**Background**

A plant that fills half-litre PET drinks still packs them into cartons by hand. It needs an automatic case packer that takes filled, capped bottles off a single lane and lowers them from above into open cartons. About 60 machines a year will go to similar plants. Buyers want a middle-priced machine.

**Goals**

- Pack three rows of five bottles per carton, at 6 cartons a minute or more.
- Bottles are 66 mm across and 192 mm tall, with a 36 mm neck and a 42 mm neck ring 174 mm above the foot.
- Cartons measure 338 x 206 x 195 mm inside, with 3 mm board. They arrive erected, with loose top flaps, often nose to tail.
- The lifting device carries 30 kg at its tool face, gripping tool included, so that other tools can follow.
- If power or air fails, neither the load nor the bottles may drop.

**Constraints**

- Bottles enter from the left at 840 mm above the floor. Cartons run from left to right at 645 mm.
- Everything, handles and signal lamp included, fits within 2.0 m wide, 2.1 m deep and 2.7 m high.
- Mass is at most 1,000 kg, for the plant's fork truck.
- Supply is 400 V three-phase, 6 kW, and air at 6 bar.
- The hall is dry, but bottles burst now and then and spill inside.
- One standing operator works from the front. No separate cabinet stands on the floor.
- People are kept from moving parts on all sides, with safety distances to ISO 13855, while bottles and cartons pass freely.

The designer's answer:

**What the pack asks for**

Fifteen filled bottles weigh about 8 kg, so the 30 kg rating leaves 22 kg for the tool. Five bottles in a row take 330 mm of the carton's 338, and three rows take 198 of 206. That leaves 4 mm a side, so the group must arrive square, level and closed up. Six cartons a minute allow 10 s each.

**From lane to carton**

The bottle lane runs near the front, 436 mm behind the front face. The carton line lies parallel at 1,200 mm, with a collating table between them. The pack's centre moves 501 mm back, from y = 699 to 1,200. The tool must rise 380 mm from its lowest point, so that the bottles' feet clear the carton's flap opener.

**Choosing the lifting device**

A gantry could follow this path. But its vertical drive, brake and cables ride on the carriage, and its open guideways need grease above open cartons. An arm with a motor at its elbow has only rotary joints. With the motor and gearbox chosen here, though, the elbow carries 23.5 kg: 23.5 x 9.81 x 0.35 = 81 N m extra at the shoulder, nearly as much as the payload asks.

I take a parallel arm. Two cranks of 350 mm turn on one shoulder line, and two forearms of 650 mm meet at the wrist. Both motors stay on the frame. The shoulders stand 1,735 mm above the floor, which leaves the frame at 2,110 mm and the lamp's tip at 2,440.

**Shoulder torque**

The worst static point is on the way down into the carton, with the wrist 300 mm off the shoulder line. Half the load acts on that offset plus the wrist's drop per radian: 300 / 2 x (0.30 + 0.36) = 99 N m. The links add about 20 N m. Sideways acceleration of 5 m/s² adds about 43 N m, at the top of the path.

A 2 kW servo gives 6.4 N m, and a 31:1 planetary makes that 6.4 x 31 x 0.94 = 186 N m. Its peak is about 550 N m, above the gearbox's 330 N m rating, so the drive's torque limit is set to 300 N m. Even added up, the moments above need only 99 + 20 + 43 = 162 N m. Each motor has a spring-applied brake, which is to hold the load when power fails.

Over the carton the rear crank reaches 47 degrees above level. Its limit is 50, and a polyurethane buffer stands just beyond.

**Keeping the bottles upright**

A third servo at the wrist would add moving mass and cables. Links do it instead. An arched upper link repeats the crank, a bell crank sits on the front elbow, and a rod repeats the forearm down to the wrist. The rod has a right-hand thread at one end and a left-hand one at the other. One turn changes its length by 3.5 mm and levels the tool face in place.

**Links and pivots**

Cranks, eyes and links are milled from 6061-T6, and the forearms are 40 x 3 mm tube. The forearm pivots each have two 6004 bearings, to be ordered sealed, on a 20 mm 42CrMo4 pin. These pivots need no greasing; the gripper's two short rails still do.

Weld distortion would tilt the gearboxes. Both hangers therefore bolt to one milled 18 mm pad, which is bolted and shimmed under ledges on the roof beams after welding.

**Gripping fifteen necks**

Bottles touch in the carton, so nothing fits between their bodies. Fifteen separate neck grippers would mean fifteen actuators. Necks at 66 mm pitch leave 30 mm between rows, enough for two bars of 9.5 mm that each open 5 mm: 30 - 19 - 10 = 1 mm to spare.

Six 7075 bars on two carriages thus close under all the neck rings, driven by two 32 mm cylinders. The bottles hang on 3 mm of ring, not on friction. A bistable valve with a check valve in its supply is to keep the jaws closed when air or current fails.

**Making up the rows**

A gate holds the queue, an end stop locates five bottles, and a fence backs them until the pusher moves. Each 200 mm stroke adds a row, and the third brings the pack to within 1 mm of the table's stop.

A slide straight behind the row has 300 mm between frame and pusher face. Two guide blocks 190 mm apart need 190 + 62 + 200 = 452 mm of rail. The slide therefore stands beyond the lane's end and reaches the row with an arm.

That costs leverage. The 750 W drive can push 66 / 0.024 = 2,750 N, which acts 482 mm aside and puts 2,750 x 0.482 / 0.19 = 7 kN sideways on each block. At the arm's last screw hole, 11 mm of its 20 mm thickness is left: 2,750 x 255 / (11 x 54² / 6) = 131 MPa, against a yield strength of about 240 for 6061-T6. Only a jam brings that force, so fatigue does not govern.

**Receiving the carton**

A stop locates the carton on driven rollers, and side clamps hold back the next one. Four blades swing down from inside and push the flaps outward. They reach just below the rim, so a bottle cannot catch a flap.

**Frame, guarding and controls**

Sixty machines a year do not pay for moulds or castings. The frame is welded from sawn S235 tube, 100 x 100 x 4 mm at the posts. Sheet parts are laser cut and folded, and most loaded parts are milled. Sheet that bottles and cartons touch is stainless. The middle floor sheet has a drain hole; the front one and the two below the carton line have 20 mm holes all over.

The cabinet fills the right front corner, with the screen and buttons on its front. Five glazed doors have safety switches. The cabinet door opens by key and gives no way to moving parts.

Light grids with muting eyes guard the three product openings. A stop is estimated at 0.13 s, so ISO 13855 asks for 2,000 x 0.13 = 260 mm behind a grid of 14 mm resolution. The head stands 357 mm behind the nearest one and the pusher plate 364. On its working path the arm stays at least 447 mm behind the machine's front face.

**Cables and hoses**

The shoulder motors' cables cross in a tray under the roof. The head's two air tubes and sensor lead follow the rear arm, with a free loop at shoulder, elbow and wrist. Conveyor cables run under the floor.

**Assembly and service**

The frame is welded and coated first. Carton line, infeed and pusher go in next. Each shoulder is built on the bench and hoisted under the pad. Forearms, wrist, levelling links and head follow, then panel and cabinet, doors, guards and roof. The gripper head comes off with four M8 screws, once its tubes and sensor leads are unplugged.

**Check against the brief**

- Rate: a row takes 0.9 + 0.3 + 0.7 + 0.5 + 0.3 = 2.7 s. Three rows and the lift take 8.4 s, or 7 cartons a minute. Calculated; to be tested.
- Payload of 30 kg: met, at about 120 N m static, and 162 with sideways acceleration, against 186 rated. Other tools can use the same four M8 holes, 252 x 50 mm apart.
- Bottle and carton fit: to be tested. The sizes leave 4 mm a side in the carton, but only 2 mm past the flap blades, and hanging bottles swing. How far they still swing at the blades must be worked out before release, and the lowering delayed if it is over 2 mm.
- Load held without power: to be tested. Each brake must hold 120 / 31 = 3.9 N m, a minimum that the motor order doesn't state yet, and trapped air must keep the jaws closed.
- Line heights of 840 and 645 mm: met, with the belt's top at 840 and the rollers' at 620 + 25 = 645.
- Space: met, at 1,737 x 1,892 x 2,440 mm over infeed rail, handles and lamp, where 2,000 x 2,100 x 2,700 is allowed. The carton rails end 138 mm short of the infeed rail, so moving them out for the safety distance makes the width 1,737 + 213 - 138 = 1,812 mm.
- Mass: about 830 of the 1,000 kg allowed, an estimate without the tunnels and longer carton line named below; to be weighed.
- Supply: 400 V and 6 bar met; power to be measured. The motors' shaft ratings total 5.0 kW, and losses and the 24 V supply bring that close to 6 if all run at full rating. The draw over a cycle has to be calculated first, and the arm drives' power limited if it passes 6 kW.
- Spills: drains and stainless sheet provided; to be tested. The front floor sheet lies under the bottle lane and would hold what a burst bottle spills, so it has 36 holes of 20 mm.
- Operation from the front, no separate cabinet: met, with the screen 1,325 mm and the buttons 1,158 mm above the floor, and the cabinet inside the frame.
- Safety distance: met for head, arm and pusher plate if the stopping time is confirmed; missed for two small stations. The side clamps stand 47 mm behind a grid and the bottle gate 222 mm. Their strokes are only 10 mm, but they need their own risk assessment. So do the bottle belt and carton rollers, which run within reach at the ports. Left open, the underside below the carton line, 180 mm above the floor, would let an arm in to the rollers, so two welded sheets close it. Their 20 mm holes let spills out, and ISO 13857 asks for 120 mm behind such holes: the line drive's pulley, the nearest moving part, runs 182 mm above. Before release, the carton inlet's grid must move out by at least 260 - 47 = 213 mm and the bottle inlet's by 260 - 222 = 38 mm, each with its muting eyes and their posts, and a closed tunnel behind it; both must go further if the measured stop is longer than 0.13 s. The carton line and its rails must grow outward by the same 213 mm, since the rollers' frame ends only 50 mm outside the present grid. By then, fixed covers must also close the nips of belt and rollers at the ports, clear of the grids' beams. None of these changes is in the model yet: it still has the grids, muting eyes, carton line and rails in their present places, and lacks the tunnels and the nip covers.
- Free passage: to be tested. The ports leave bottles (80 - 66) / 2 = 7 mm a side and cartons (240 - 212) / 2 = 14. Flaps that lean out more than 37 degrees would catch, so buyers must be asked how far theirs lean; if further, both carton ports must be widened and the flap opener's columns, which stand only 2 mm clear of such flaps, set further apart.
- Cost: not costed, so a middle price isn't shown; parts and labour are still to be priced.

Two more trade-offs remain. The pusher drive is far stronger than sliding bottles need, which makes its arm and slide heavy. The rear crank has under 3 degrees in hand over the carton, so a taller bottle needs a new path, and a much taller one higher shoulders.

design.py (build123d, millimetres) builds the pieces and their assembly, and ends with product, the parts list, where each made piece names the folder of its shop programs. Its other words: bodies: what moves as one, the first standing still; joins: how the copies of a body hold; joints: a tree, each at 0 in the pose drawn; stops: copies that meet at the end of a range; loops: pins that close a linkage; couples: gears, screws, belts and cables; cables: drawn only; order: each copy with the way it comes from, and how far; show: about six seconds of the product at work; yearly: how many are made in a year; spec: the ratings, loads, sizes and flows of such a product; drives: what moves each axis; tools: tool points with their payload. Part 1 of 6:

FILE: design.py
"""Top-load bottle case packer: a levelled five-bar arm with a neck gripper, in a glazed steel frame."""
from collections import defaultdict
from contextlib import contextmanager
from math import acos, asin, atan2, cos, degrees, hypot, pi, radians, sin, sqrt, tan

from build123d import *


# Stock. Tubes: width, height, wall, corner radius
POST_TUBE, FLAT_TUBE, DUCT_TUBE = (100, 100, 4, 6), (100, 50, 3, 5), (80, 80, 2, 4)
STAND_TUBE, DOOR_TUBE = (50, 50, 3, 5), (40, 30, 2, 3)
POST, STAND, DUCT = POST_TUBE[0], STAND_TUBE[0], DUCT_TUBE[0]
STILE, DOOR_DEEP = DOOR_TUBE[:2]
THIN, SHEET, STOUT, HEAVY, PLATE, SLAB = 1.52, 1.9, 2.28, 3.04, 6.35, 12.7
BEND_RADIUS = {THIN: 2, SHEET: 2, STOUT: 3, HEAVY: 4, PLATE: 8}
SLIP, PRESS, SUNK_HEAD = 0.02, 0.03, 2.24  # a dowel's loose and tight end; ISO 10642 head, in diameters
SETTING_HOLE = 7.5  # for M6, where a belt's tension is set
RIVET_NUT = {4: (6.1, 6.9, 4.7, 10.5), 5: (7.1, 7.9, 5.6, 12.5), 6: (9.1, 9.9, 7.2, 14.5)}  # hole, head, bore of the neck, length
NUT_SEATS = {hole: head for hole, head, *_ in RIVET_NUT.values()}
CLEAR = {3: 3.4, 4: 4.5, 5: 5.5, 6: 6.6, 8: 9, 10: 11, 12: 13.5, 16: 17.5}
PITCH = {3: 0.5, 4: 0.7, 5: 0.8, 6: 1, 8: 1.25, 10: 1.5, 12: 1.75, 16: 2, 20: 2.5}

# The pack: 3 x 5 half-litre PET bottles with 38 mm necks
BOTTLE, BOTTLE_HEIGHT, ROWS, PER_ROW, NECK, NECK_RING, RING_HEIGHT = 66, 192, 3, 5, 36, 42, 174
CARTON = (PER_ROW * BOTTLE + 8, ROWS * BOTTLE + 8, BOTTLE_HEIGHT + 3)  # inside
BOARD = 3
FLARE = 30  # lead-in of guides and jaws, to the way that the product passes

# Frame
WIDTH, DEPTH, HEIGHT = 1500, 1800, 2110
LEG_Z, SILL, RAIL_TOP = 70, 280, 1170
LINTEL, INNER = HEIGHT - POST, WIDTH / 2 - POST
POST_LENGTH, SIDE_SPAN = HEIGHT - HEAVY - LEG_Z - SLAB, DEPTH - 2 * POST
ANCHOR_Z = (110, 160)
MULLION_X, CABINET_X, CABINET_Y, WALL_Y = 300, 305, 900, 894
CROSS_Y = (540, 840, 1260)
LEFT_DUCT, RIGHT_DUCT, DUCT_END = (-620, 260), (168, 60), 1310  # x, y of the open ends
ROOF = (1400, 1640)
ROOF_SCREWS = [(x, y) for x in (-680, 680) for y in (-720, -240, 240, 720)]
TRAY_Y, TRAY_Z, TRAY = 810, 1945, (120, 30, 365)
ENTRY, GROMMET = (120, 30), 19  # slot and hole for cable grommets
WALL_ENTRIES = {"top": (TRAY_Y, 1968), "middle": (620, 1020)}  # y, z
LOW_X, LOW_Y, LOW_Z = {"floor": -368, "cabinet": 460}, 700, 237  # the way under the floor
TIE_BAR, FLOOR_TIE_X, TUBE_TIE_X, TUBE_TIE_Z = (25, 10), (-100, 300), (-565, 75), 443  # cables and tubes are tied to these
FLOOR_X, FLOOR_Z, DRAIN, DRAIN_X = (-INNER, CABINET_X), SILL - 9, (60, 80), -68
DRAIN_HOLE, DRAIN_PITCH = 20, 100  # small enough to keep a hand from what moves above
LEG_HOLE, LEG_HOLE_Z = 6, (690, 540, 390)  # for push-in cable ties
GLAND_AT = (510, 150)
BEACON_X, BEACON_BOLTS = 600, 40

# Doors: width of the opening that each one fills, and its height
FRONT_DOOR, REAR_DOOR = ((INNER + MULLION_X) / 2, LINTEL - SILL), (INNER, LINTEL - SILL)
SIDE_DOOR = (DEPTH - POST - CABINET_Y, LINTEL - RAIL_TOP)
WINDOW, WINDOW_SCREWS = (SIDE_SPAN, LINTEL - RAIL_TOP), (-240, 240)
PANE_ROWS = {LINTEL - SILL: (220, 510, 800), LINTEL - RAIL_TOP: (120, 350)}
PANE_CLIP = (24, 52, 6)
GUARD_Y, GUARD_Z = {"Left": (POST, DEPTH - POST), "Right": (CABINET_Y, DEPTH - POST)}, (SILL - 20, RAIL_TOP - 30)  # rows of screws
BOTTLE_PORT = {150: (750, 956), 80: (750, 1045)}  # each width, from and to
CARTON_PORT = {400: (534, 552), 330: (534, 638), 296: (534, 712), 240: (534, 965), 340: (850, 965)}  # passes flaps that lean out 37 degrees
GRID, GRID_EAR, GRID_HOLES = (20, 300, 25), 4, [(0, -160), (0, 160)]  # light grids across the three ports
GRID_X, MUTE_AHEAD, LANE_GRID_Z, MIRROR_Y = (WIDTH - STAND) / 2, 30, 945, 515
CABINET_DOOR = (CABINET_Y - STAND - POST, LINTEL - SILL)
GAP, PANE, PANE_RIM, PANE_SCREW, PANE_HOLE = 3, 5, 15, 12, 6.35
FREE_GAP, WINDOW_GAP, PANEL_GAP = 5, 4, 2  # at a door's free edge; on each side of the window and the panel, shimmed at their screws
SEAL_BAR, DOOR_SEAL, PANEL_SEAL, SEAL_SQUEEZE = (16, 3), (14, 6), (8, 3), 2  # width and thickness
HINGE, HINGE_LEAF, HINGE_AXIS = (65, 98), 5, 8
HINGE_HOLE_X, HINGE_HOLE_Y, HINGE_FROM_END = 21, (-37, 0, 37), 187
HANDLE, GRIP_X, GRIP_Z, GRIP_R = 640, (-40, -18), (28, 46), 6
HANDLE_HOLES = [(x, y) for x in (-9, 9) for y in (-292, 292)]
PULL_HOLES = [(0, -60), (0, 60)]
CATCH, CATCH_EAR, CATCH_FROM_EDGE, CATCH_HOLES = (60, 18, 17), 3, 70, [(-24, 0), (24, 0)]
SWITCH, SWITCH_GAP, SWITCH_HOLES = (50, 18, 14), 3, [(-18, 0), (18, 0)]
LOCK_AT = (CABINET_DOOR[0] - 30, 140)

# Control panel: heights above the floor
PANEL_X, PANEL_Z, PANEL = 500, (SILL + LINTEL) / 2, (INNER - MULLION_X - STAND - 2 * PANEL_GAP, LINTEL - SILL - 2 * PANEL_GAP, 30)
VENT, VENT_HOLE, VENT_Z, LOUVRES = 148, 125, (832, 1854), 10
ISOLATOR_Z, SCREEN_Z, BUTTON_Z, BUTTON_PITCH, BUTTON_HOLE = 1527, 1325, 1158, 50, 22.3
SCREEN, SCREEN_HOLE, SCREEN_DEEP, SCREEN_SCREWS = (271, 213), (260, 202), 34, [(x, y) for x in (-90, 90) for y in (-94, 94)]
DISPLAY, SCREEN_LAMP = (223, 126), (-100, 86)
RECESS, RECESS_Z = (276, 356, 100), 505
PANEL_SCREW_Z = (730, 1060, 1660, 1965)
AIR_SET_AT, OILER_X, AIR_SET_FOOT, AIR_SET_HOLES = (-10, 3, 42), 65, 5, [(32.5, -14), (32.5, 14)]
PRESSURE_SWITCH_AT, PRESSURE_SWITCH_HOLES = (-82, -133), [(-25, 0), (25, 0)]
AIR_MAIN_AT, AIR_BRANCH_X = (-120, 40), (17, 103)  # where the tubes leave the recess
PIPE, PIPE_PITCH = 13.16, 1.337  # G1/4
AIR_SET_SOCKETS = [(30, (36, 28), [(0, 0), (OILER_X, 0)], Plane.XZ), (30, (-22, -14), [(0, 0)], Plane.XZ),
                   (10, (-22, -14), [(OILER_X, 0)], Plane.XZ), (10, (23, 15), [(0, -12)], Plane.XY)]  # bowls, knob, dome, gauge

# Backplate and the units on it: y, z or number of the DIN rail, width, height, depth
BACKPLATE, BACKPLATE_AT, BACK_RAIL_Z = (700, 1120), (490, 1320), (790, 1850)
BACKPLATE_X = CABINET_X + SHEET + DOOR_DEEP + STOUT
SERVO_DRIVE, INVERTER, RESISTOR = (90, 180, 185), (80, 150, 140), (60, 180, 30)
SERVO_Y, RESISTOR_Y, SERVO_Z, INVERTER_Y, INVERTER_Z = (790, 680, 570), (430, 350), 1690, (420, 310), 1400
DIN_RAIL, DIN_Z = 680, (1150, 900)
DIN_UNITS = {"PLC": (270, 0, 180, 100, 90), "Safety relay": (400, 0, 45, 100, 115), "Power supply": (475, 0, 65, 125, 115),
             "Contactor": (580, 0, 45, 85, 95), "Branch breaker": (682, 0, 54, 85, 75), "Main breaker": (770, 0, 54, 85, 75), "Terminal row": (500, 1, 480, 55, 50)}
CONTACTOR_PITCH, EARTH_AT, EARTH_BAR, EARTH_BOLTS = 50, (170, 840), (16, 60, 20), [(0, -20), (0, 20)]
STUD_Z, LUG_END = {"frame": 660, "panel": 1000, "door": 1040}, (16, 0, 3)

# Arm
ARM_X, ARM_Y, ARM_Z = -220, 900, 1735
CRANK, FOREARM, HORN = 350, 650, 110
CRANK_ANGLE, CRANK_LOW, CRANK_HIGH = 14, -72, {"front": 40, "rear": 50}
UPPER_HORN, LOWER_HORN, ROD_HORN = 75, -23, 90  # the levelling rod stays 20 degrees short of dead centre, and 4 clear of the elbow's spacer
LINK, LINK_GAP, EYE_R, HUB_R = 40, 10, 31, 56
POCKET, POCKET_RIM = 14, 9
BEARING, SEAT, LEAD_IN = (20, 42, 12), 41.98, 0.5  # 6004 in an N7 bore
CIRCLIP, CIRCLIP_GROOVE = 1.75, (44.5, 1.85)  # DIN 472 42
PIN, PIN_HEAD, PIN_THREAD, RING, SPACER_D = 19.98, (27, 8), (16, 24), 3, 26
SPACER_BORE, SPACER_COLLAR = 20.5, (41, 10)
HANGER_IN, HANGER_T, HANGER_W = 70, 20, 196
HANGER_BOLTS, HANGER_DOWELS, HANGER_WINDOW = (-75, -25, 25, 75), (-50, 50), (0, 185, 70)
PAD, PAD_T, PAD_STOCK, PAD_SLOT = (394, 220), 18, 19.05, 14
PAD_BAY, PAD_LEDGE, PAD_BOLTS = 400, (40, 20), (-85, 85)
GEAR_PILOT, GEAR_BOLTS, GEAR_LENGTH = 110, 130, 172
GEAR_PLUG, GEAR_PLUG_Z = (20, 7), 24 - GEAR_LENGTH
OUTPUT_D, OUTPUT_BOLTS, OUTPUT_PILOT, HEAD_RECESS = 90, 63, 3, (84, 8)
MOTOR_SQUARE, MOTOR_PILOT, MOTOR_BOLTS, MOTOR_SHAFT, MOTOR_FLANGE = 130, 110, 145, 22, 14  # 130 mm servo flange
POWER_PLUG, ENCODER_PLUG = (-90, 156), (-168, 120)  # along the motor, above its axis
STOP_R, STOP_D, STOP_LENGTH, OVERRUN = {"low": 96, "front": 150, "rear": 132}, 46, 55, 2
ARM_TUBE, LUG, SPIGOT, LUG_PIN = (40, 3), 50, 40, 6
SPIGOT_D = ARM_TUBE[0] - 2 * ARM_TUBE[1] - 0.2  # 0.1 bond line
BELL_Z, BELL_PLATE, BELL_WINDOW, HORN_R, LINK_Z, LINK_ARCH, LINK_DEEP = 96, 20, 32, 20, 132, 48, 26
ROD_Z, ROD_D, ROD_END = 80, 28, 34  # M12 rod ends
ROD_END_D = 12  # bore in the ball (H7)
ROD_END_TH = 12  # thread
ROD_END_PITCH = 1.75  # thread pitch
ROD_END_B = 16  # ball width
ROD_END_C = 12  # eye width
ROD_END_HEAD = 32  # eye diameter
ROD_END_BALL = 22.23  # ball diameter
ROD_END_H = 54  # ball's centre to the end of the stud
ROD_END_TL = 33  # thread length
CHEEK_T, CHEEK_FOOT, CHEEK_SCREWS, TOOL_DROP = 16, 64, (-20, 20), 80
CHEEK_Z = LINK_GAP / 2 + LINK + RING
TOOL_PLATE, TOOL_BOLTS, TOOL_CIRCLE, TOOL_PILOT = (296, 76, 13), (252, 50), 31.5, 20  # ISO 9409-1-31.5
PIN_GRIP = {"Rear elbow pin": 2 * LINK + LINK_GAP, "Front elbow pin": LINK_GAP / 2 + BELL_Z + 2 * LINK, "Wrist pin": 2 * (CHEEK_Z + CHEEK_T),
            "Horn pin": LINK_Z + LINK - BELL_Z, "Anchor pin": LINK_Z + LINK - HANGER_IN}
CLIP_AT, CLIP_OUT, SADDLE_OUT, SADDLE_SCREW, SADDLE_ALONG = (170, 480), 29, 11, [(0, 21)], 245
LEAD_PITCH, LEAD_SLOT = 7, (22, 7)  # two tubes and a sensor lead side by side

# Head
HEAD_PLATE, HEAD_WINDOW, HEAD_WINDOW_X = (296, 140, 15), (50, 110), 86
JAW, JAW_LIP, JAW_KEY, JAW_STROKE, JAW_SCREWS = (296, 9.5, 28), 3, 2, 5, (-8, 8)
JAW_GROOVE, JAW_PAD, JAW_LEAD = JAW[1] + 0.1, 6, 9
CARRIAGE_X, CARRIAGE, FINGER = 33, (28, 10), 8
MINI_RAIL, MINI_HEIGHT, MINI_RAIL_HOLES, MINI_HOLES = (12, 135, 8), 13, (-62.5, -37.5, 37.5, 62.5), (20, 20)  # size 12 rail
JAW_CYLINDER, JAW_CYLINDER_Y, JAW_CYLINDER_HOLES, JAW_CYLINDER_GRIP = (45, 30, 45), -55, [(-15, -8), (15, -8)], 26
JAW_BORE, JAW_ROD = 32, 12
JAW_Y = [(k - (ROWS - 1) / 2) * BOTTLE - NECK / 2 - JAW_STROKE - JAW[1] / 2 for k in range(ROWS)]
FINGER_Y, HEAD_TEE_X, SPLITTER_X, SPLITTER = -77, (108, 88), -92, (30, 20, 14)

# Bottle infeed and collating table
LANE_Y, BELT_TOP, BELT, DRUM_D = 436, 840, (70, 2), 50
TAIL_X, DRUM_X, DRUM_Z = -885, 30, BELT_TOP - BELT[1] - DRUM_D / 2
BEAM_X, BEAM_W, BEAM_H, BEAM_WALL, BEAM_SCREW_Z = (-855, 0), 94, 78, 10, (-35, 3)
BEARER_TOP, BEARER_X, BEARER_Y = BELT_TOP - BEAM_H, (-540, -140), (385, 865)
FOOT_BLOCK, FOOT_BLOCK_SCREWS = (40, BEAM_W - 2 * BEAM_WALL, 15), [(-12, -18), (12, 18)]
DRUM_BEARING, DRUM_SHOULDER, DRUM_FLAT, HEAD_CHEEK_T, DRIVE_DROP, PULLEY_D = (15, 32, 9), 27, 28, 12, 127.5, 37  # 6002, HTD 5M
DRUM_JOURNAL, DRUM_SEAT = 15.01, 31.98  # m5 and N7, for bearings with C3 clearance
DRUM_FREE_SEAT, DRUM_FLOAT = 32.02, 1  # G7: the idle end's outer ring floats, and takes up the beam's width
HEAD_CHEEK_SCREWS = [(x, z) for x in (-92, -42) for z in BEAM_SCREW_Z]
TAIL_SCREWS = [(x, z) for x in (55, 85) for z in BEAM_SCREW_Z]
GEAR_MOTOR_HOLES, GEAR_MOTOR_SHAFT, GEAR_MOTOR_HOLE, SHAFT_FLAT = (73.5, 73.5), 15, 36, 6.5  # 90 mm frame
COVER, COVER_AT, STANDOFF = (184, 208, 47), (-38, -79), 45
COVER_SCREWS, STRIP_Y, STRIP_SCREWS = [(x, y) for x in (-68, -20) for y in (-86, 46)], 83, [(-68, 0), (68, 0)]
STRIP_X = -12
GREEN_X, GREEN_Z, GREEN, BACKING, RAIL_POST_X = (-945, -585), 931, (40, 5), (25, 8), (-700, -760)
BACKING_GROOVE = (8, 2)
FAR_GUIDE_X, FAR_GUIDE, FAR_GUIDE_SCREWS = (-800, -390), (12, 50), (-786, -600, -430)
BEAM_HOLE, BEAM_HOLE_Z = 11, (11, 25, 39)  # where a light beam passes a guide or post
NEAR_GUIDE_X, NEAR_GUIDE_SCREWS = (-680, -510), (-650, -540)
END_STOP_X, END_STOP_H = ARM_X + PER_ROW * BOTTLE / 2 + 1, 50
TABLE_Y, TABLE_W, TABLE_FOOT, TABLE_RAIL_Y, TABLE_RAIL_X = (488, 799), CARTON[0], 32, (590, 770), (-565, -15)
TABLE_TOP = BELT_TOP - 1  # the bottles step down, never up
TABLE_GUIDE, TABLE_GUIDE_Z, TABLE_GUIDE_SCREWS = (300, 90, 10), 855, [(-100, -33), (0, -33), (100, -33)]
FENCE_Y, FENCE_Z, FENCE_W, FENCE_BEARER, FENCE_HOVER = 500, 648, (PER_ROW - 1) * BOTTLE + 20, 100, 0.2
GATE_X, GATE_Z, GATE_STROKE, GATE_BRACKET = -455, 870, 10, 84
TWIN, TWIN_DEAD, TWIN_PLATE, TWIN_HOLES, TWIN_RODS = (76, 30), 70, 10, [(-32, 20), (32, 20)], [(-17, 0), (17, 0)]
PAD_BLOCK, PAD_SCREWS = (96, 28, 15), [(-28, 0), (28, 0)]
REGULATOR_AT, REGULATOR_HOLES = (-305, 816), [(-72, 0), (-40, 0)]
EYE_HOLES, EYE_T, EYE_LENS, TAIL_EYE = [(-13, -5), (13, -5)], 12, (0, 5), (-6, 29)
VALVE_BOX, VALVE_BOX_X, VALVE_BOX_Y, VALVE_ENTRY, VALVE_TERMINAL_Y = (545, 255, 195), -388, 495, (40, 5), -80
VALVE_BOX_Z = SILL + STAND + VALVE_BOX[1] / 2
VALVES, VALVE_HOLES, PORT_PITCH, TERMINAL_W = 9, [(-156, 0), (156, 0)], 9, 292
SUPPLY_ENTRY, DUMP_VALVE_AT = (40, 70), (-205, 70)

# Row pusher
DECK_X, DECK_Y, DECK_LEG_X, DECK_LEG_Y, DECK_TUBE_X, DECK_NOSE = (90, 298), (50, 863), 233, (73, 840), 115, 73
DECK_UNDER, RAIL_SEAT = BELT_TOP - SLAB, 2
DECK_SCREW_X, DECK_SCREW_Y, DECK_END_SCREW_X = (DECK_TUBE_X, 225), (210, 450, 660), (DECK_TUBE_X, 185)
PUSH_STROKE, PUSH_X, PINION_Y, MODULE, TEETH = 200, 262, 330, 2, 24
RAIL, RAIL_Y, RAIL_PITCH, RAIL_HEIGHT, BLOCK_Y, BLOCK_HOLES = (15, 460, 15), 335, 60, 24, (140, 330), (38, 30)  # size 15 rail
SLIDE, SLIDE_Y, RACK, RACK_Y, RACK_SCREWS = (56, 22), (100, 490), 20, (100, 365), (125, 185, 285)
BLOCK_W, BLOCK_LENGTH, BLOCK_PLAY, SLIDE_LIP, SEAT_PLAY = 47, 62, 0.2, 3, 0.05
SLIDE_TOP = BELT_TOP - RAIL_SEAT + RAIL_HEIGHT + SLIDE[1]
PINION_Z = SLIDE_TOP + RACK - MODULE + MODULE * TEETH / 2
PUSH_ARM, PUSH_ARM_X, PUSH_ARM_Z = (54, 20), (-50, 60), 944  # depth and thickness; ends of its parallel tip
PUSH_POST = (SLIDE[0], 120, PUSH_ARM_Z - PUSH_ARM[1] / 2 - SLIDE_TOP)
PUSH_POST_SCREWS, PUSH_DOWELS, SLIDE_STOP, PUSH_OVERRUN = (28, 56), [(0, -47), (0, 47)], (26, 18), 3
PUSH_FACE = LANE_Y - BELT[0] / 2 - 1
PUSH_POST_Y, PUSH_PLATE_T = SLIDE_Y[1] - PUSH_POST[1] / 2, 19.05
PUSH_PLATE_X, PUSH_PLATE_Z, PUSH_PLATE_SCREWS, PUSH_SLOT = (-361, -79, 50), (862, 919, 983), (-35, 0, 35), (-313, 915, 78, 20)
PUSH_BRACKET_X, PUSH_GEAR_PILOT, PUSH_GEAR_BOLTS, PUSH_GEAR_LENGTH, PUSH_MOTOR_BOLTS = 226, 50, 70, 78, 90
PUSH_BRACKET_SCREWS = [(x, y) for x in (-62, -42) for y in (-48, 48)]
HOOD_X, HOOD_Y, HOOD, HOOD_SCREWS = 253, 75, (90, 180, 190), [(-18, -14), (18, -14)]
GRIP_VALVE_Y, GRIP_VALVE_HOLES = 130, [(0, -28), (0, 28)]
FIELD_BOX, FIELD_BOX_AT, FIELD_BOX_SCREWS, FIELD_ENTRY_Z = (125, 70, 360), (210, 755), [(-50, 48), (50, 48)], (110, 310)
FIELD_TOP_SCREWS = [(-35, -21), (35, -21)]
PCB, PCB_Z, PCB_HOLES, PCB_PILLAR, SENSOR_PITCH = (80, 60, 1.6), 215, (70, 50), 10, 18

# Carton line
LINE_Y, LINE_X, LINE_W, CHANNEL_Z, CHANNEL_FOOT = 1200, (-775, 750), 320, (540, 632), 35
ROLLER_D, ROLLER_Z, ROLLER_X, AXLE_THREAD = 50, 620, range(-680, 621, 100), 18
GROOVES, CORD, CORD_R, DRIVEN_ROLLER, LINE_DROP = (114, 126, 138), 5, 21.5, 9, 140
LINE_PLATE_W, LINE_PLATE_SCREWS = 100, [(-35, 88), (35, 88)]
PULLEY_GUARD, PULLEY_GUARD_SCREWS = (64, 60, 54), [(-43, 0), (43, 0)]
CARTON_STOP_X, CARTON_STOP_Z, STOP_STROKE = ARM_X + CARTON[0] / 2 + BOARD, 495, 50
LINE_STAND_X, LINE_BEARER = (-540, CARTON_STOP_X - STAND / 2, 560), 400
GUIDE_X, GUIDE_Z, GUIDE_POST_X = (-807, 717), 674, (-530, -37, 670)
GUIDE_BAR_X, GUIDE_BAR_T, GUIDE_T, GUIDE_PIN_X = (-777, 717), 12, 10, -700
DOVETAIL, DOVETAIL_PLAY = (16, 21, 4), 0.3  # neck, foot, depth
GUIDE_OUT, GROOVE_FLOOR = CARTON[1] / 2 + BOARD + 2 + GUIDE_T + GUIDE_BAR_T, GUIDE_BAR_T - DOVETAIL[2] - DOVETAIL_PLAY
CLAMP_X, CLAMP_Z, CLAMP_SQUEEZE, QUEUE_X = -630, 714, 3, -555  # the next carton waits with its nose at QUEUE_X
GUIDE_POST, GUIDE_POST_SCREWS, GUIDE_ROD = (30, 20, 120), (-84, -60), (12, 80)
COLUMN_BLOCK, COLUMN_BLOCK_AT, COLUMN_BLOCK_SCREWS, COLUMN_X = (90, 88, 40), (-94, 605), [(x, y) for x in (-12, 12) for y in (-30, -8)], (-30, 30)
COLUMN_D, COLUMN_LENGTH, AXLE_RELIEF = 16, 410, (18, 6)
FLAP_FRAME, FLAP_FRAME_Z, FLAP_AXIS, FLAP_OUT, FLAP_BAR = (490, 440), 960, 19, (45, 85), 14
LONG_BLADE, END_BLADE, BLADE_SWING = 310, 180, {"Long": 58, "End": 120}
CARTON_FLOOR = ROLLER_Z + ROLLER_D / 2 + 2 * BOARD  # its upright flaps pass 8 under the flap frame
BLADE_DROP = round(FLAP_FRAME_Z + PLATE + FLAP_AXIS - CARTON_FLOOR - CARTON[2] + 2)
SWING_HOLES, FLAP_BLOCK_HOLES = [(20, 13), (60, 13)], [(8, -9), (8, 14)]

X, Y, Z = Vector(1, 0, 0), Vector(0, 1, 0), Vector(0, 0, 1)
CUT, CENTRE = Mode.SUBTRACT, [(0, 0)]


# ---------------------------------------------------------------- features

def at(point=(0, 0, 0), up=Z, along=None):
    """The place whose z points up and whose x points along."""
    if along is None:
        along = X if abs(up.X) < 0.9 else Y
    return Location(Plane(point, x_dir=along, z_dir=up))


def polar(r, angle):
    return r * cos(radians(angle)), r * sin(radians(angle))


def circle_of(d, count, start=0):
    return [polar(d / 2, start + 360 * k / count) for k in range(count)]


def corners(w, h):
    return [(x, y) for x in (-w / 2, w / 2) for y in (-h / 2, h / 2)]


def shifted(points, dx, dy):
    return [(x + dx, y + dy) for x, y in points]


def span(size):
    """From and to: a single number is a width about the middle."""
    return size if isinstance(size, tuple) else (-size / 2, size / 2)


def extent(ends):
    return ends[-1] - ends[0]


def middle(ends):
    return (ends[0] + ends[-1]) / 2


def block(x, y, z, r=0, points=CENTRE, mode=Mode.ADD):
    """Extrudes a rectangle with corner radius r at each point."""
    x, y, z = span(x), span(y), span(z)
    with BuildSketch(Plane.XY.offset(z[0])) as plan:
        with Locations(*shifted(points, middle(x), middle(y))):
            RectangleRounded(extent(x), extent(y), r) if r else Rectangle(extent(x), extent(y))
    extrude(plan.sketch, extent(z), dir=Z, mode=mode)


def rounds(d, z, points=CENTRE, plane=Plane.XY, mode=Mode.ADD):
    """Extrudes a circle at each point of the plane."""
    with BuildSketch(plane.offset(span(z)[0])) as plan:
        with Locations(*points):
            Circle(d / 2)
    extrude(plan.sketch, extent(span(z)), dir=plane.z_dir, mode=mode)


def holes(d, z, points=CENTRE, plane=Plane.XY):
    rounds(d, z, points, plane, CUT)


def tapped(d, face, depth, points=CENTRE, plane=Plane.XY):
    """Blind threads from a face, with the tap drill three pitches deeper; a negative depth runs against the plane's normal."""
    drilled = depth * (1 + 3 * PITCH[d] / abs(depth))
    holes(d, tuple(sorted((face, face + depth))), points, plane)
    holes(round(d - PITCH[d], 1), tuple(sorted((face, face + drilled))), points, plane)


def slots(length, width, z, points=CENTRE, plane=Plane.XY, angle=0, mode=CUT):
    with BuildSketch(plane.offset(span(z)[0])) as plan:
        with Locations(*points):
            SlotOverall(length, width, rotation=angle)
    extrude(plan.sketch, extent(span(z)), dir=plane.z_dir, mode=mode)


def hexagon(flats, z, plane=Plane.XY, mode=Mode.ADD):
    with BuildSketch(plane.offset(z[0])) as plan:
        RegularPolygon(flats / 2, 6, major_radius=False)
    extrude(plan.sketch, extent(z), dir=plane.z_dir, mode=mode)


def prism(outline, z, r=0, plane=Plane.XY, mode=Mode.ADD):
    """Extrudes a polygon; a third number at a corner is its own radius."""
    with BuildSketch(plane.offset(span(z)[0])) as plan:
        Polygon(*[p[:2] for p in outline], align=None)
        for p in outline:
            if radius := p[2] if len(p) > 2 else r:
                fillet(plan.vertices().sort_by_distance((*p[:2], 0))[0], radius)
    extrude(plan.sketch, extent(span(z)), dir=plane.z_dir, mode=mode)


def lobes(circles, z, mode=Mode.ADD):
    """Extrudes the outline that is stretched round circles (x, y, r), given anticlockwise."""
    pairs = list(zip(circles, circles[1:] + circles[:1]))
    normals = [degrees(atan2(b[1] - a[1], b[0] - a[0]) - acos((a[2] - b[2]) / hypot(b[0] - a[0], b[1] - a[1]))) for a, b in pairs]
    with BuildSketch(Plane.XY.offset(span(z)[0])) as plan:
        with BuildLine():
            for k, (a, b) in enumerate(pairs):
                sweep_angle = (normals[k] - normals[k - 1]) % 360
                ThreePointArc(*[Vector(a[:2]) + Vector(polar(a[2], normals[k - 1] + f * sweep_angle)) for f in (0, 0.5, 1)])
                Line(*[Vector(c[:2]) + Vector(polar(c[2], normals[k])) for c in (a, b)])
        make_face()
    extrude(plan.sketch, extent(span(z)), dir=Z, mode=mode)


def turned(profile, points=CENTRE, mode=Mode.ADD):
    """Revolves a profile of (diameter, z) about z at each point."""
    for x, y in points:
        with BuildSketch(Plane((x, y, 0), x_dir=X, z_dir=-Y)) as half:
            Polygon(*[(d / 2, z) for d, z in profile], align=None)
        revolve(half.sketch, Axis((x, y, 0), Z), mode=mode)


def seat(d, face, depth, points=CENTRE):
    """A bore with a lead-in at its mouth; a negative depth runs down from the face."""
    lead = LEAD_IN * depth / abs(depth)
    turned([(0, face), (d + 2 * LEAD_IN, face), (d, face + lead), (d, face + depth), (0, face + depth)], points, CUT)


def countersunk(d, top, points):
    """Through holes for ISO 10642 screws in a plate from z = 0 to top."""
    head = SUNK_HEAD * d
    turned([(0, top), (head, top), (CLEAR[d], top - (head - CLEAR[d]) / 2), (CLEAR[d], 0), (0, 0)], points, CUT)


def folded(line, t, z, plane=Plane.XY):
    """Extrudes sheet that lies on the left of a line of sharp corners, with its bend radii."""
    points = [Vector(p) for p in line]
    ways = [(b - a).normalized() for a, b in zip(points, points[1:])]
    near, far, r = [], [], BEND_RADIUS[t]
    for p, a, b in zip(points, ways[:1] + ways, ways + ways[-1:]):
        q, turn = p + Z.cross(a + b) * (t / (1 + a.dot(b))), a.cross(b).Z
        radii = (0, 0) if abs(turn) < 1e-6 else (r + t, r) if turn > 0 else (r, r + t)
        near.append((p.X, p.Y, radii[0]))
        far.append((q.X, q.Y, radii[1]))
    prism(near + far[::-1], z, plane=plane)


def pan(w, h, deep, t):
    """A sheet with its face at z = 0 and four flanges folded down, relieved at the corners."""
    relief = 2 * (BEND_RADIUS[t] + t)
    folded([(w / 2, -deep), (w / 2, 0), (-w / 2, 0), (-w / 2, -deep)], t, h - relief - 1, Plane.XZ)
    folded([(h / 2, -deep), (h / 2, 0), (-h / 2, 0), (-h / 2, -deep)], t, w - relief - 1, Plane.YZ)


SERIES = defaultdict(set)


def hole_series(piece, deeper=0):
    """Cuts the holes of all that the layout below fastens to this piece."""
    for d, depth, start, way in sorted(SERIES[piece]):
        holes(d, (0, depth + deeper), plane=Plane(start, z_dir=way))
        if head := NUT_SEATS.get(d):
            with Locations(Plane(start, z_dir=way)):
                add(Solid.make_cone(head / 2, d / 2, (head - d) / 2), mode=CUT)


def sawn_tube(piece, section, length, mitred=False):
    """Rectangular tube along z; a mitred one is shorter on its +x side."""
    w, h, wall, r = section
    with BuildPart() as tube:
        with BuildSketch():
            RectangleRounded(w, h, r)
            RectangleRounded(w - 2 * wall, h - 2 * wall, r - wall, mode=CUT)
        extrude(amount=length)
        if mitred:
            split(bisect_by=Plane((0, 0, w / 2), z_dir=(-1, 0, 1)))
            split(bisect_by=Plane((0, 0, length - w / 2), z_dir=(-1, 0, -1)))
        hole_series(piece)
    return tube.part


def flat_piece(piece, x, y, t, r=0):
    with BuildPart() as flat:
        block(x, y, (0, t), r)
        hole_series(piece)
    return flat.part


# ---------------------------------------------------------------- frame

def make_front_left_post():
    return sawn_tube("Front left post", POST_TUBE, POST_LENGTH)


def make_front_right_post():
    return sawn_tube("Front right post", POST_TUBE, POST_LENGTH)


def make_rear_left_post():
    return sawn_tube("Rear left post", POST_TUBE, POST_LENGTH)


def make_rear_right_post():
    return sawn_tube("Rear right post", POST_TUBE, POST_LENGTH)


def make_front_sill():
    return sawn_tube("Front sill", POST_TUBE, 2 * INNER)


def make_front_lintel():
    return sawn_tube("Front lintel", POST_TUBE, 2 * INNER)


def make_rear_sill():
    return sawn_tube("Rear sill", POST_TUBE, 2 * INNER)


def make_rear_lintel():
    return sawn_tube("Rear lintel", POST_TUBE, 2 * INNER)


def make_left_sill():
    return sawn_tube("Left sill", POST_TUBE, SIDE_SPAN)


def make_left_lintel():
    return sawn_tube("Left lintel", POST_TUBE, SIDE_SPAN)


def make_right_sill():
    return sawn_tube("Right sill", POST_TUBE, SIDE_SPAN)


def make_right_lintel():
    return sawn_tube("Right lintel", POST_TUBE, SIDE_SPAN)


def make_front_mullion():
    return sawn_tube("Front mullion", FLAT_TUBE, LINTEL - SILL)


def make_side_mullion():
    return sawn_tube("Side mullion", STAND_TUBE, LINTEL - SILL)


def make_left_rail():
    return sawn_tube("Left rail", STAND_TUBE, SIDE_SPAN)


def make_right_rail():
    return sawn_tube("Right rail", STAND_TUBE, DEPTH - POST - CABINET_Y)


def make_cross_beam():
    return sawn_tube("Cross beam", FLAT_TUBE, 2 * INNER)


def make_roof_beam():
    return sawn_tube("Roof beam", FLAT_TUBE, SIDE_SPAN)


def make_left_sleeper():
    return sawn_tube("Left sleeper", STAND_TUBE, DUCT_END - LEFT_DUCT[1])


def make_right_sleeper():
    return sawn_tube("Right sleeper", DUCT_TUBE, DUCT_END - RIGHT_DUCT[1])


def make_front_sleeper():
    return sawn_tube("Front sleeper", STAND_TUBE, RIGHT_DUCT[0] - LEFT_DUCT[0] - (DUCT + STAND) / 2)


def make_infeed_leg():
    return sawn_tube("Infeed leg", STAND_TUBE, BEARER_TOP - STAND - SILL)


def make_table_leg():
    return sawn_tube("Table leg", STAND_TUBE, BEARER_TOP - STAND - SILL)


def make_infeed_bearer():
    return sawn_tube("Infeed bearer", STAND_TUBE, extent(BEARER_Y))


def make_table_rail():
    return sawn_tube("Table rail", DOOR_TUBE, extent(TABLE_RAIL_X))


def make_deck_leg():
    return sawn_tube("Deck leg", STAND_TUBE, DECK_UNDER - STAND - SILL)


def make_deck_cross_tube():
    return sawn_tube("Deck cross tube", STAND_TUBE, DECK_LEG_X + STAND / 2 - DECK_NOSE)


def make_deck_tube():
    return sawn_tube("Deck tube", STAND_TUBE, extent(DECK_LEG_Y) - STAND)


def make_line_leg():
    return sawn_tube("Line leg", STAND_TUBE, CHANNEL_Z[0] - STAND - SILL)


def make_line_bearer():
    return sawn_tube("Line bearer", STAND_TUBE, LINE_BEARER)


def make_stop_bearer():
    return sawn_tube("Stop bearer", STAND_TUBE, LINE_BEARER)


def make_backplate_rail():
    return sawn_tube("Backplate rail", DOOR_TUBE, BACKPLATE[0])


def make_hinge_stile():
    return sawn_tube("Hinge stile", DOOR_TUBE, door_size(FRONT_DOOR)[1], mitred=True)


def make_handle_stile():
    return sawn_tube("Handle stile", DOOR_TUBE, door_size(FRONT_DOOR)[1], mitred=True)


def make_front_door_rail():
    return sawn_tube("Front door rail", DOOR_TUBE, door_size(FRONT_DOOR)[0], mitred=True)


def make_rear_door_rail():
    return sawn_tube("Rear door rail", DOOR_TUBE, door_size(REAR_DOOR)[0], mitred=True)


def make_side_hinge_stile():
    return sawn_tube("Side hinge stile", DOOR_TUBE, door_size(SIDE_DOOR)[1], mitred=True)


def make_side_handle_stile():
    return sawn_tube("Side handle stile", DOOR_TUBE, door_size(SIDE_DOOR)[1], mitred=True)


def make_side_door_rail():
    return sawn_tube("Side door rail", DOOR_TUBE, door_size(SIDE_DOOR)[0], mitred=True)


def make_window_stile():
    return sawn_tube("Window stile", DOOR_TUBE, door_size(WINDOW)[1], mitred=True)


def make_window_rail():
    return sawn_tube("Window rail", DOOR_TUBE, door_size(WINDOW)[0], mitred=True)


def make_foot_plate():
    with BuildPart() as plate:
        block(POST, POST, (0, SLAB), POST_TUBE[3])
        holes(20, (0, SLAB))
    return plate.part


def make_post_cap():
    return flat_piece("Post cap", POST, POST, HEAVY, POST_TUBE[3])


def make_stand_cap():
    return flat_piece("Stand cap", STAND, STAND, SHEET, STAND_TUBE[3])


def make_floor_tie_bar():
    return flat_piece("Floor tie bar", extent(CROSS_Y[:2]) + POST, *TIE_BAR)


def make_tube_tie_bar():
    return flat_piece("Tube tie bar", TUBE_TIE_X, *TIE_BAR)


def drained_floor(piece, x, y):
    """Closes the underside, and lets spills out through its holes."""
    with BuildPart() as floor:
        block(x, y, (0, SHEET), 2)
        holes(DRAIN_HOLE, (0, SHEET), [(a, b) for a in range(int(x[0]) + 50, int(x[1]) - 20, DRAIN_PITCH) for b in range(int(y[0]) + 50, int(y[1]) - 20, DRAIN_PITCH)])
        hole_series(piece)
    return floor.part


def make_front_floor():
    return drained_floor("Front floor", FLOOR_X, (POST, CROSS_Y[0] - POST / 2))


def make_line_floor():
    return drained_floor("Line floor", (-INNER, INNER), (CROSS_Y[1] + POST / 2, CROSS_Y[2] - POST / 2))


def make_rear_floor():
    return drained_floor("Rear floor", (-INNER, INNER), (CROSS_Y[2] + POST / 2, DEPTH - POST))


def make_middle_floor():
    with BuildPart() as floor:
        block(FLOOR_X, (CROSS_Y[0] + POST / 2, CROSS_Y[1] - POST / 2), (0, SHEET), 2)
        block(*DRAIN, (0, SHEET), 4, [(DRAIN_X, LOW_Y)], CUT)
        slots(*ENTRY, (0, SHEET), [(LOW_X["floor"], LOW_Y)], angle=90)
    return floor.part


def make_roof():
    return flat_piece("Roof", *ROOF, THIN, 6)


def hanger_rows():
    return span(2 * HANGER_IN + HANGER_T)


def ledge_rows():
    return span(PAD_BAY - PAD_LEDGE[0])


def make_drive_pad():
    """One machined bridge for both hangers, shimmed and bolted under the ledges. Each hanger has one dowel in a hole and one in a slot."""
    through = (0, PAD_T)
    with BuildPart() as pad:
        block(*PAD, through)
        holes(12, through, [(x, y) for x in ledge_rows() for y in PAD_BOLTS])
        holes(CLEAR[10], through, [(x, y) for x in hanger_rows() for y in HANGER_BOLTS])
        holes(8 + SLIP, through, [(x, HANGER_DOWELS[0]) for x in hanger_rows()])
        slots(PAD_SLOT, 8 + SLIP, through, [(x, HANGER_DOWELS[1]) for x in hanger_rows()], angle=90)
    return pad.part


def make_pad_ledge():
    return flat_piece("Pad ledge", PAD[1], *PAD_LEDGE)


def make_fence_bearer():
    return sawn_tube("Fence bearer", DOOR_TUBE, FENCE_BEARER)


def make_mirror_post():
    return flat_piece("Mirror post", (SILL, RAIL_TOP - STAND), *TIE_BAR)


def make_seal_stile():
    return flat_piece("Seal stile", CABINET_DOOR[1], *SEAL_BAR)


def make_seal_rail():
    return flat_piece("Seal rail", CABINET_DOOR[0] - 2 * SEAL_BAR[0], *SEAL_BAR)


def make_cabinet_wall():
    """Side and back of the cabinet; the origin is the foot of its corner."""
    back = WIDTH / 2 - STAND - CABINET_X
    with BuildPart() as wall:
        folded([(back, 0), (0, 0), (0, POST - WALL_Y)], SHEET, (0, HEIGHT - SILL))
        block((INNER - CABINET_X, back), 10, (LINTEL - SILL, HEIGHT), mode=CUT)
        slots(*ENTRY, (0, SHEET), shifted(WALL_ENTRIES.values(), -WALL_Y, -SILL), Plane.YZ)
    return wall.part


def make_cabinet_floor():
    with BuildPart() as floor:
        block((SHEET, WIDTH / 2 - STAND - CABINET_X), (POST - WALL_Y, -SHEET), (0, SHEET), 3)
        holes(25.3, (0, SHEET), shifted([GLAND_AT], -CABINET_X, -WALL_Y))  # M25 gland
        slots(*ENTRY, (0, SHEET), [(LOW_X["cabinet"] - CABINET_X, LOW_Y - WALL_Y)], angle=90)
    return floor.part


def make_cable_tray():
    w, h, length = TRAY
    with BuildPart() as tray:
        folded([(-w / 2 - 8, h), (-w / 2 - 8, 0), (w / 2 + 8, 0), (w / 2 + 8, h)], SHEET, (-length, 0), Plane.YZ)
    return tray.part


def make_backplate():
    with BuildPart() as plate:
        block(*BACKPLATE, (0, STOUT), 5)
        slots(*ENTRY, (0, STOUT), shifted([WALL_ENTRIES["middle"]], -BACKPLATE_AT[0], -BACKPLATE_AT[1]))
        hole_series("Backplate")
    return plate.part


# ---------------------------------------------------------------- doors and panel

def door_size(opening):
    leaves = 2 if opening in (FRONT_DOOR, REAR_DOOR) else 1
    play = 2 * WINDOW_GAP if opening == WINDOW else GAP + FREE_GAP / leaves
    return opening[0] - play, opening[1] - 2 * GAP


def pane_size(opening):
    return tuple(side - 2 * PANE_RIM for side in door_size(opening))


def pane_screws(opening):
    w, h = pane_size(opening)
    on_stiles = [p for y in PANE_ROWS[opening[1]] for p in corners(w - 2 * PANE_SCREW, 2 * y)]
    return on_stiles + [p for k in (1, 3) * (opening == WINDOW) for p in corners(k * w / 5, h - 2 * PANE_SCREW)]


def pane(opening):
    with BuildPart() as glazing:
        block(*pane_size(opening), (0, PANE), 6)
        holes(PANE_HOLE, (0, PANE), pane_screws(opening))  # oversize, for expansion
    return glazing.part


def make_front_pane():
    return pane(FRONT_DOOR)


def make_rear_pane():
    return pane(REAR_DOOR)


def make_side_pane():
    return pane(SIDE_DOOR)


def make_window_pane():
    return pane(WINDOW)


def guard_screws(side):
    return [(GUARD_Y[side][0] + 20 + k * (extent(GUARD_Y[side]) - 40) / 4, z) for k in range(5) for z in GUARD_Z]


def guard(side, ports):
    with BuildPart() as sheet:
        block(*[(low - PANE_RIM, high + PANE_RIM) for low, high in (GUARD_Y[side], GUARD_Z)], (0, PANE), 6)
        for y, steps in ports.items():
            for width, heights in steps.items():
                block(width, heights, (0, PANE), 5, [(y, 0)], CUT)
        holes(PANE_HOLE, (0, PANE), guard_screws(side))
    return sheet.part


def make_left_guard():
    return guard("Left", {LANE_Y: BOTTLE_PORT, LINE_Y: CARTON_PORT})


def make_right_guard():
    return guard("Right", {LINE_Y: CARTON_PORT})


def make_cabinet_door():
    w, h = door_size(CABINET_DOOR)
    with BuildPart() as door:
        pan(w, h, DOOR_DEEP, STOUT)
        holes(BUTTON_HOLE, (-STOUT, 0), shifted([LOCK_AT], -GAP - w / 2, 0))
        hole_series("Cabinet door")
    return door.part


def make_control_panel():
    through = (-SHEET, 0)
    with BuildPart() as panel:
        pan(*PANEL, SHEET)
        block(VENT_HOLE, VENT_HOLE, through, 2, [(0, z - PANEL_Z) for z in VENT_Z], CUT)
        block(*SCREEN_HOLE, through, 1, [(0, SCREEN_Z - PANEL_Z)], CUT)
        block(RECESS[0] - 2 * SHEET, RECESS[1] - 2 * SHEET, through, 2, [(0, RECESS_Z - PANEL_Z)], CUT)
        holes(BUTTON_HOLE, through, [(0, ISOLATOR_Z - PANEL_Z)] + [(k * BUTTON_PITCH, BUTTON_Z - PANEL_Z) for k in range(-2, 3)])
        hole_series("Control panel")
    return panel.part


def make_air_recess():
    """Its corners are welded shut when it is welded to the panel."""
    with BuildPart() as recess:
        pan(*RECESS, SHEET)
        hole_series("Air recess")
    return recess.part


# ---------------------------------------------------------------- arm

def stop_points(*sides):
    """Where the buffers meet the crank's flanks, just past the controller's limits."""
    limits = [(STOP_R["low"], CRANK_LOW, -1)] + [(STOP_R[side], CRANK_HIGH[side], 1) for side in sides]
    return [polar(r, limit + way * (OVERRUN + degrees(asin((HUB_R + STOP_D / 2) / r) - asin((HUB_R - EYE_R) / CRANK)))) for r, limit, way in limits]


def bearing_seats(points):
    """One bore for two 6004 bearings, with a circlip's groove behind each."""
    (d, width), back = CIRCLIP_GROOVE, BEARING[2] + CIRCLIP
    half = [(0, 0), (SEAT + 2 * LEAD_IN, 0), (SEAT, LEAD_IN), (SEAT, back - width), (d, back - width), (d, back), (SEAT, back)]
    turned(half + [(d, LINK - z) for d, z in half[::-1]], points, CUT)


def output_bolts():
    """ISO 9409-1-63: M6 at each 45 degrees from the 6 mm pin."""
    return circle_of(OUTPUT_BOLTS, 8)[1:]


HANGER_SADDLE = at((-HANGER_W / 2, 10, HANGER_T / 2), -X, -Z)
CRANK_SADDLE = Rot(0, 0, -degrees(asin((HUB_R - EYE_R) / CRANK))) * at((SADDLE_ALONG, HUB_R, LINK - 5), Y)


def make_hanger():
    top, through, half = LINTEL - ARM_Z, (0, HANGER_T), HANGER_W / 2
    with BuildPart() as hanger:
        prism([(-half, -half, 40), (half, -half, 40), (half, top), (-half, top)], through)
        tapped(4, 0, -8, SADDLE_SCREW, Plane(HANGER_SADDLE))
        seat(GEAR_PILOT, 0, HANGER_T)
        holes(HANGER_WINDOW[2], through, [HANGER_WINDOW[:2]])
        holes(CLEAR[6], through, circle_of(GEAR_BOLTS, 8, 22.5))
        holes(BEARING[0], through, [polar(HORN, 180 - UPPER_HORN)])
        holes(16, through, stop_points(*CRANK_HIGH))
        tapped(10, -top, 25, [(x, HANGER_T / 2) for x in HANGER_BOLTS], Plane.XZ)
        holes(8 - PRESS, (-top, 14 - top), [(x, HANGER_T / 2) for x in HANGER_DOWELS], Plane.XZ)
    return hanger.part


def crank_pocket():
    return [(x, 0, HUB_R - (HUB_R - EYE_R) * x / CRANK - POCKET_RIM) for x in (100, CRANK - 62)]


def make_crank():
    with BuildPart() as crank:
        lobes([(0, 0, HUB_R), (CRANK, 0, EYE_R)], (0, LINK))
        lobes(crank_pocket(), (0, POCKET), CUT)
        lobes(crank_pocket(), (LINK - POCKET, LINK), CUT)
        seat(OUTPUT_D, 0, OUTPUT_PILOT)
        holes(HEAD_RECESS[0], (LINK - HEAD_RECESS[1], LINK))
        holes(CLEAR[6], (0, LINK), output_bolts())
        holes(6 + SLIP, (0, LINK), [(OUTPUT_BOLTS / 2, 0)])
        holes(BEARING[0], (0, LINK), [(CRANK, 0)])
        tapped(4, 0, -8, SADDLE_SCREW, Plane(CRANK_SADDLE))
    return crank.part


def make_forearm_eye():
    with BuildPart() as eye:
        rounds(2 * EYE_R, (0, LINK))
        block((0, LUG), ARM_TUBE[0], (0, LINK))
        fillet([e for e in eye.edges().filter_by(Axis.Z) if 0 < e.center().X < EYE_R and abs(e.center().Y) > 1], 20)
        rounds(SPIGOT_D, (LUG, LUG + SPIGOT), [(0, LINK / 2)], Plane.YZ)
        chamfer(eye.faces().sort_by(Axis.X)[-1].edges(), LEAD_IN)
        holes(LUG_PIN - PRESS, (0, LINK), [(LUG + SPIGOT / 2, 0)])
        bearing_seats(CENTRE)
    return eye.part


def make_forearm_tube():
    d, wall = ARM_TUBE
    with BuildPart() as tube:
        rounds(d, (LUG, FOREARM - LUG))
        holes(d - 2 * wall, (0, FOREARM))
        holes(LUG_PIN, d, [(0, LUG + SPIGOT / 2), (0, FOREARM - LUG - SPIGOT / 2)], Plane.XZ)
    return tube.part


def make_bell_crank():
    """Its hub stands on the side away from the levelling rod."""
    upper, lower = polar(HORN, UPPER_HORN), polar(ROD_HORN, LOWER_HORN)
    with BuildPart() as bell:
        lobes([(0, 0, EYE_R), (*lower, HORN_R), (*upper, HORN_R)], (0, BELL_PLATE))
        rounds(2 * EYE_R, (BELL_PLATE, LINK))
        holes(BELL_WINDOW, (0, LINK), [polar(55, (UPPER_HORN + LOWER_HORN) / 2)])
        bearing_seats(CENTRE)
        holes(BEARING[0], (0, LINK), [upper])
        holes(12, (0, LINK), [lower])
    return bell.part


def make_upper_link():
    """Arched, so that it passes over the gearbox when the crank is down."""
    with BuildPart() as link:
        with BuildSketch() as plan:
            SlotArc(Edge.make_three_point_arc((0, 0), (CRANK / 2, LINK_ARCH), (CRANK, 0)), LINK_DEEP)
            with Locations((0, 0), (CRANK, 0)):
                Circle(EYE_R)
            fillet([v for v in plan.vertices() if 0 < v.X < CRANK and abs(v.Y) > 0.1], 12)
        extrude(amount=LINK)
        bearing_seats([(0, 0), (CRANK, 0)])
    return link.part


def make_levelling_rod():
    """Its thread at the wrist is left-handed, so that turning the rod levels the tool face."""
    with BuildPart() as rod:
        rounds(ROD_D, (ROD_END, FOREARM - ROD_END))
        tapped(12, ROD_END, 30)
        tapped(12, FOREARM - ROD_END, -30)
    return rod.part


def cheek(horn):
    foot = TOOL_PLATE[2] - TOOL_DROP
    tip = polar(ROD_HORN, LOWER_HORN)
    with BuildPart() as plate:
        rounds(CHEEK_FOOT, (0, CHEEK_T))
        block(CHEEK_FOOT, (foot, 0), (0, CHEEK_T))
        if horn:
            lobes([(0, 0, CHEEK_FOOT / 2), (*tip, 16)], (0, CHEEK_T))
            fillet(plate.edges().filter_by(Axis.Z).sort_by_distance((CHEEK_FOOT / 2, -CHEEK_FOOT / 2, 0))[0], 12)
            holes(12, (0, CHEEK_T), [tip])
            holes(5 - PRESS, (-foot - 14, -foot), [(0, CHEEK_T / 2)], Plane.XZ)
        holes(BEARING[0], (0, CHEEK_T))
        tapped(8, -foot, -20, [(x, CHEEK_T / 2) for x in CHEEK_SCREWS], Plane.XZ)
    return plate.part

def make_horn_cheek():
    return cheek(True)


def make_plain_cheek():
    return cheek(False)


def cheek_screws():
    return [(x, y) for x in span(2 * CHEEK_Z + CHEEK_T) for y in CHEEK_SCREWS]


def make_tool_plate():
    w, d, t = TOOL_PLATE
    with BuildPart() as plate:
        block(w, d, (0, t), 4)
        seat(TOOL_PILOT, 0, 5)
        holes(5, (0, t), circle_of(TOOL_CIRCLE, 4, 45) + [(x, 0) for x in HEAD_TEE_X])
        holes(4, (0, t), [(SPLITTER_X, 0)])
        holes(5 + SLIP, (0, t), [(TOOL_CIRCLE / 2, 0), (-CHEEK_Z - CHEEK_T / 2, 0)])
        holes(CLEAR[8], (0, t), corners(*TOOL_BOLTS) + cheek_screws())
        holes(15, (0, 8.5), cheek_screws())
    return plate.part


def pin_profile(piece):
    """From under the head: the ground seat, a relief, and the thread for the lock nut."""
    shank, (thread, length) = PIN_GRIP[piece] + RING / 2, PIN_THREAD
    end = shank + length
    return [(PIN, 0), (PIN, shank - LEAD_IN), (PIN - 2 * LEAD_IN, shank), (thread - 3, shank), (thread - 3, shank + 4), (thread, shank + 4), (thread, end - 1.5), (thread - 3, end)]


def pivot_pin(piece):
    profile = pin_profile(piece)
    with BuildPart() as pin:
        hexagon(PIN_HEAD[0], (-PIN_HEAD[1], 0))
        turned([(0, 0), *profile, (0, profile[-1][1])])
    return pin.part


def make_rear_elbow_pin():
    return pivot_pin("Rear elbow pin")


def make_front_elbow_pin():
    return pivot_pin("Front elbow pin")


def make_wrist_pin():
    return pivot_pin("Wrist pin")


def make_horn_pin():
    return pivot_pin("Horn pin")


def make_anchor_pin():
    return pivot_pin("Anchor pin")


def sleeve(length, d=SPACER_D, bore=SPACER_BORE):
    with BuildPart() as spacer:
        rounds(d, (0, length))
        holes(bore, (0, length))
    return spacer.part


def make_thrust_ring():
    return sleeve(RING)


def make_link_spacer():
    return sleeve(LINK_GAP)


def make_bearing_spacer():
    """Its collar lies between the circlips and keeps it in line with the bearings until the pin is in."""
    length, (d, wide) = LINK - 2 * BEARING[2], SPACER_COLLAR
    with BuildPart() as spacer:
        rounds(SPACER_D, (0, length))
        rounds(d, ((length - wide) / 2, (length + wide) / 2))
        holes(SPACER_BORE, (0, length))
    return spacer.part


def make_horn_spacer():
    return sleeve(LINK_Z - BELL_Z - BELL_PLATE)


def make_bell_spacer():
    return sleeve(BELL_Z - LINK - LINK_GAP / 2)


def make_anchor_spacer():
    return sleeve(LINK_Z - HANGER_IN - HANGER_T)


def make_rod_spacer():
    return sleeve(ROD_Z - ROD_END_B / 2 - CHEEK_Z - CHEEK_T, 18, 12.2)


# ---------------------------------------------------------------- head

def both_sides(points):
    return points + [(-x, -y) for x, y in points]


def make_head_plate():
    w, d, t = HEAD_PLATE
    with BuildPart() as plate:
        block(w, d, (-t, 0), 4)
        block(*HEAD_WINDOW, (-t, 0), 10, both_sides([(HEAD_WINDOW_X, 0)]), CUT)
        holes(8, (-t, 0), corners(*TOOL_BOLTS))
        holes(5 - PRESS, (-t, 0), [(TOOL_CIRCLE / 2, 0)])
        seat(TOOL_PILOT, 0, -5)
        holes(3, (-t, 0), both_sides([(CARRIAGE_X, y) for y in MINI_RAIL_HOLES]))
        holes(4, (-t, 0), both_sides(shifted(JAW_CYLINDER_HOLES, CARRIAGE_X, JAW_CYLINDER_Y)))
    return plate.part


def make_centring_ring():
    return sleeve(9.6, TOOL_PILOT - 0.03, 10.5)


def jaw_screws():
    return [(x, y) for x in JAW_SCREWS for y in JAW_Y]


def make_jaw_carriage():
    """Carries one jaw of each row, kept square in a groove; its finger rises past the head plate to the cylinder."""
    w, t = CARRIAGE
    rod = MINI_HEIGHT + HEAD_PLATE[2] + JAW_CYLINDER[2] / 2
    start, end, back = JAW_Y[0] - JAW[1] / 2, JAW_Y[-1] + 8, FINGER_Y - FINGER
    with BuildPart() as carriage:
        prism([(start, -t), (end, -t), (end, 0), (FINGER_Y, 0, 5), (FINGER_Y, rod + 8), (back, rod + 8), (back, 0, 5), (start, 0)], w, plane=Plane.YZ)
        block(w, JAW_GROOVE, (-t, JAW_KEY - t), points=[(0, y) for y in JAW_Y], mode=CUT)
        holes(CLEAR[4], (-t, 0), jaw_screws())
        holes(CLEAR[3], (-t, 0), corners(*MINI_HOLES))
        holes(6.5, (-t, 3 - t), corners(*MINI_HOLES))
        holes(CLEAR[5], (-FINGER_Y, -back), [(0, rod)], Plane.XZ)
    return carriage.part


def neck_points():
    return [((k - (PER_ROW - 1) / 2) * BOTTLE, (JAW[1] + NECK) / 2) for k in range(PER_ROW)]


def make_jaw():
    """The lips close under the neck rings of one row; the flare below them steers the caps in, and clears the bottles' shoulders."""
    w, d, h = JAW
    with BuildPart() as jaw:
        prism([(-d / 2, -JAW_PAD), (-d / 2, -h - JAW_LEAD), (d / 2 - JAW_LEAD * tan(radians(FLARE)), -h - JAW_LEAD), (d / 2, -h), (d / 2, -JAW_PAD)], w, plane=Plane.YZ)
        block(CARRIAGE[0], d, (-JAW_PAD, 0), points=[(CARRIAGE_X, 0)])  # the other carriage passes clear
        holes(NECK_RING + 2, (JAW_LIP - h, 0), neck_points())
        tapped(4, 0, -12, [(CARRIAGE_X + x, 0) for x in JAW_SCREWS])
    return jaw.part


# ---------------------------------------------------------------- bottle infeed

def beam_section():
    """An inverted channel with the belt's bed on top, a lip along its front, and a groove along each wall."""
    out, wall = BEAM_W / 2, BEAM_W / 2 - BEAM_WALL
    half = [(wall, -10), (wall, -BEAM_H), (out, -BEAM_H), (out, -47), (out - 4, -47), (out - 4, -39), (out, -39)]
    return half + [(out, -BELT[1]), (1 - wall, -BELT[1]), (1 - wall, 0), (-out, 0)] + [(-y, z) for y, z in half[::-1]]


def make_infeed_beam():
    wall = (BEAM_W - BEAM_WALL) / 2
    with BuildPart() as beam:
        prism(beam_section(), BEAM_X, plane=Plane.YZ)
        for face, y, row in ((-BELT[1], wall, FAR_GUIDE_SCREWS), (0, -wall, NEAR_GUIDE_SCREWS)):
            tapped(5, face, -12, [(x, y) for x in (*row, END_STOP_X + SLAB / 2)])
        hole_series("Infeed beam")
    return beam.part


def make_foot_block():
    w, length, h = FOOT_BLOCK
    with BuildPart() as foot:
        block(w, length, (0, h))
        holes(CLEAR[6], (0, h), FOOT_BLOCK_SCREWS)
        for side in (-1, 1):
            tapped(6, side * length / 2, -side * 12, [(0, h / 2)], Plane.XZ)
    return foot.part
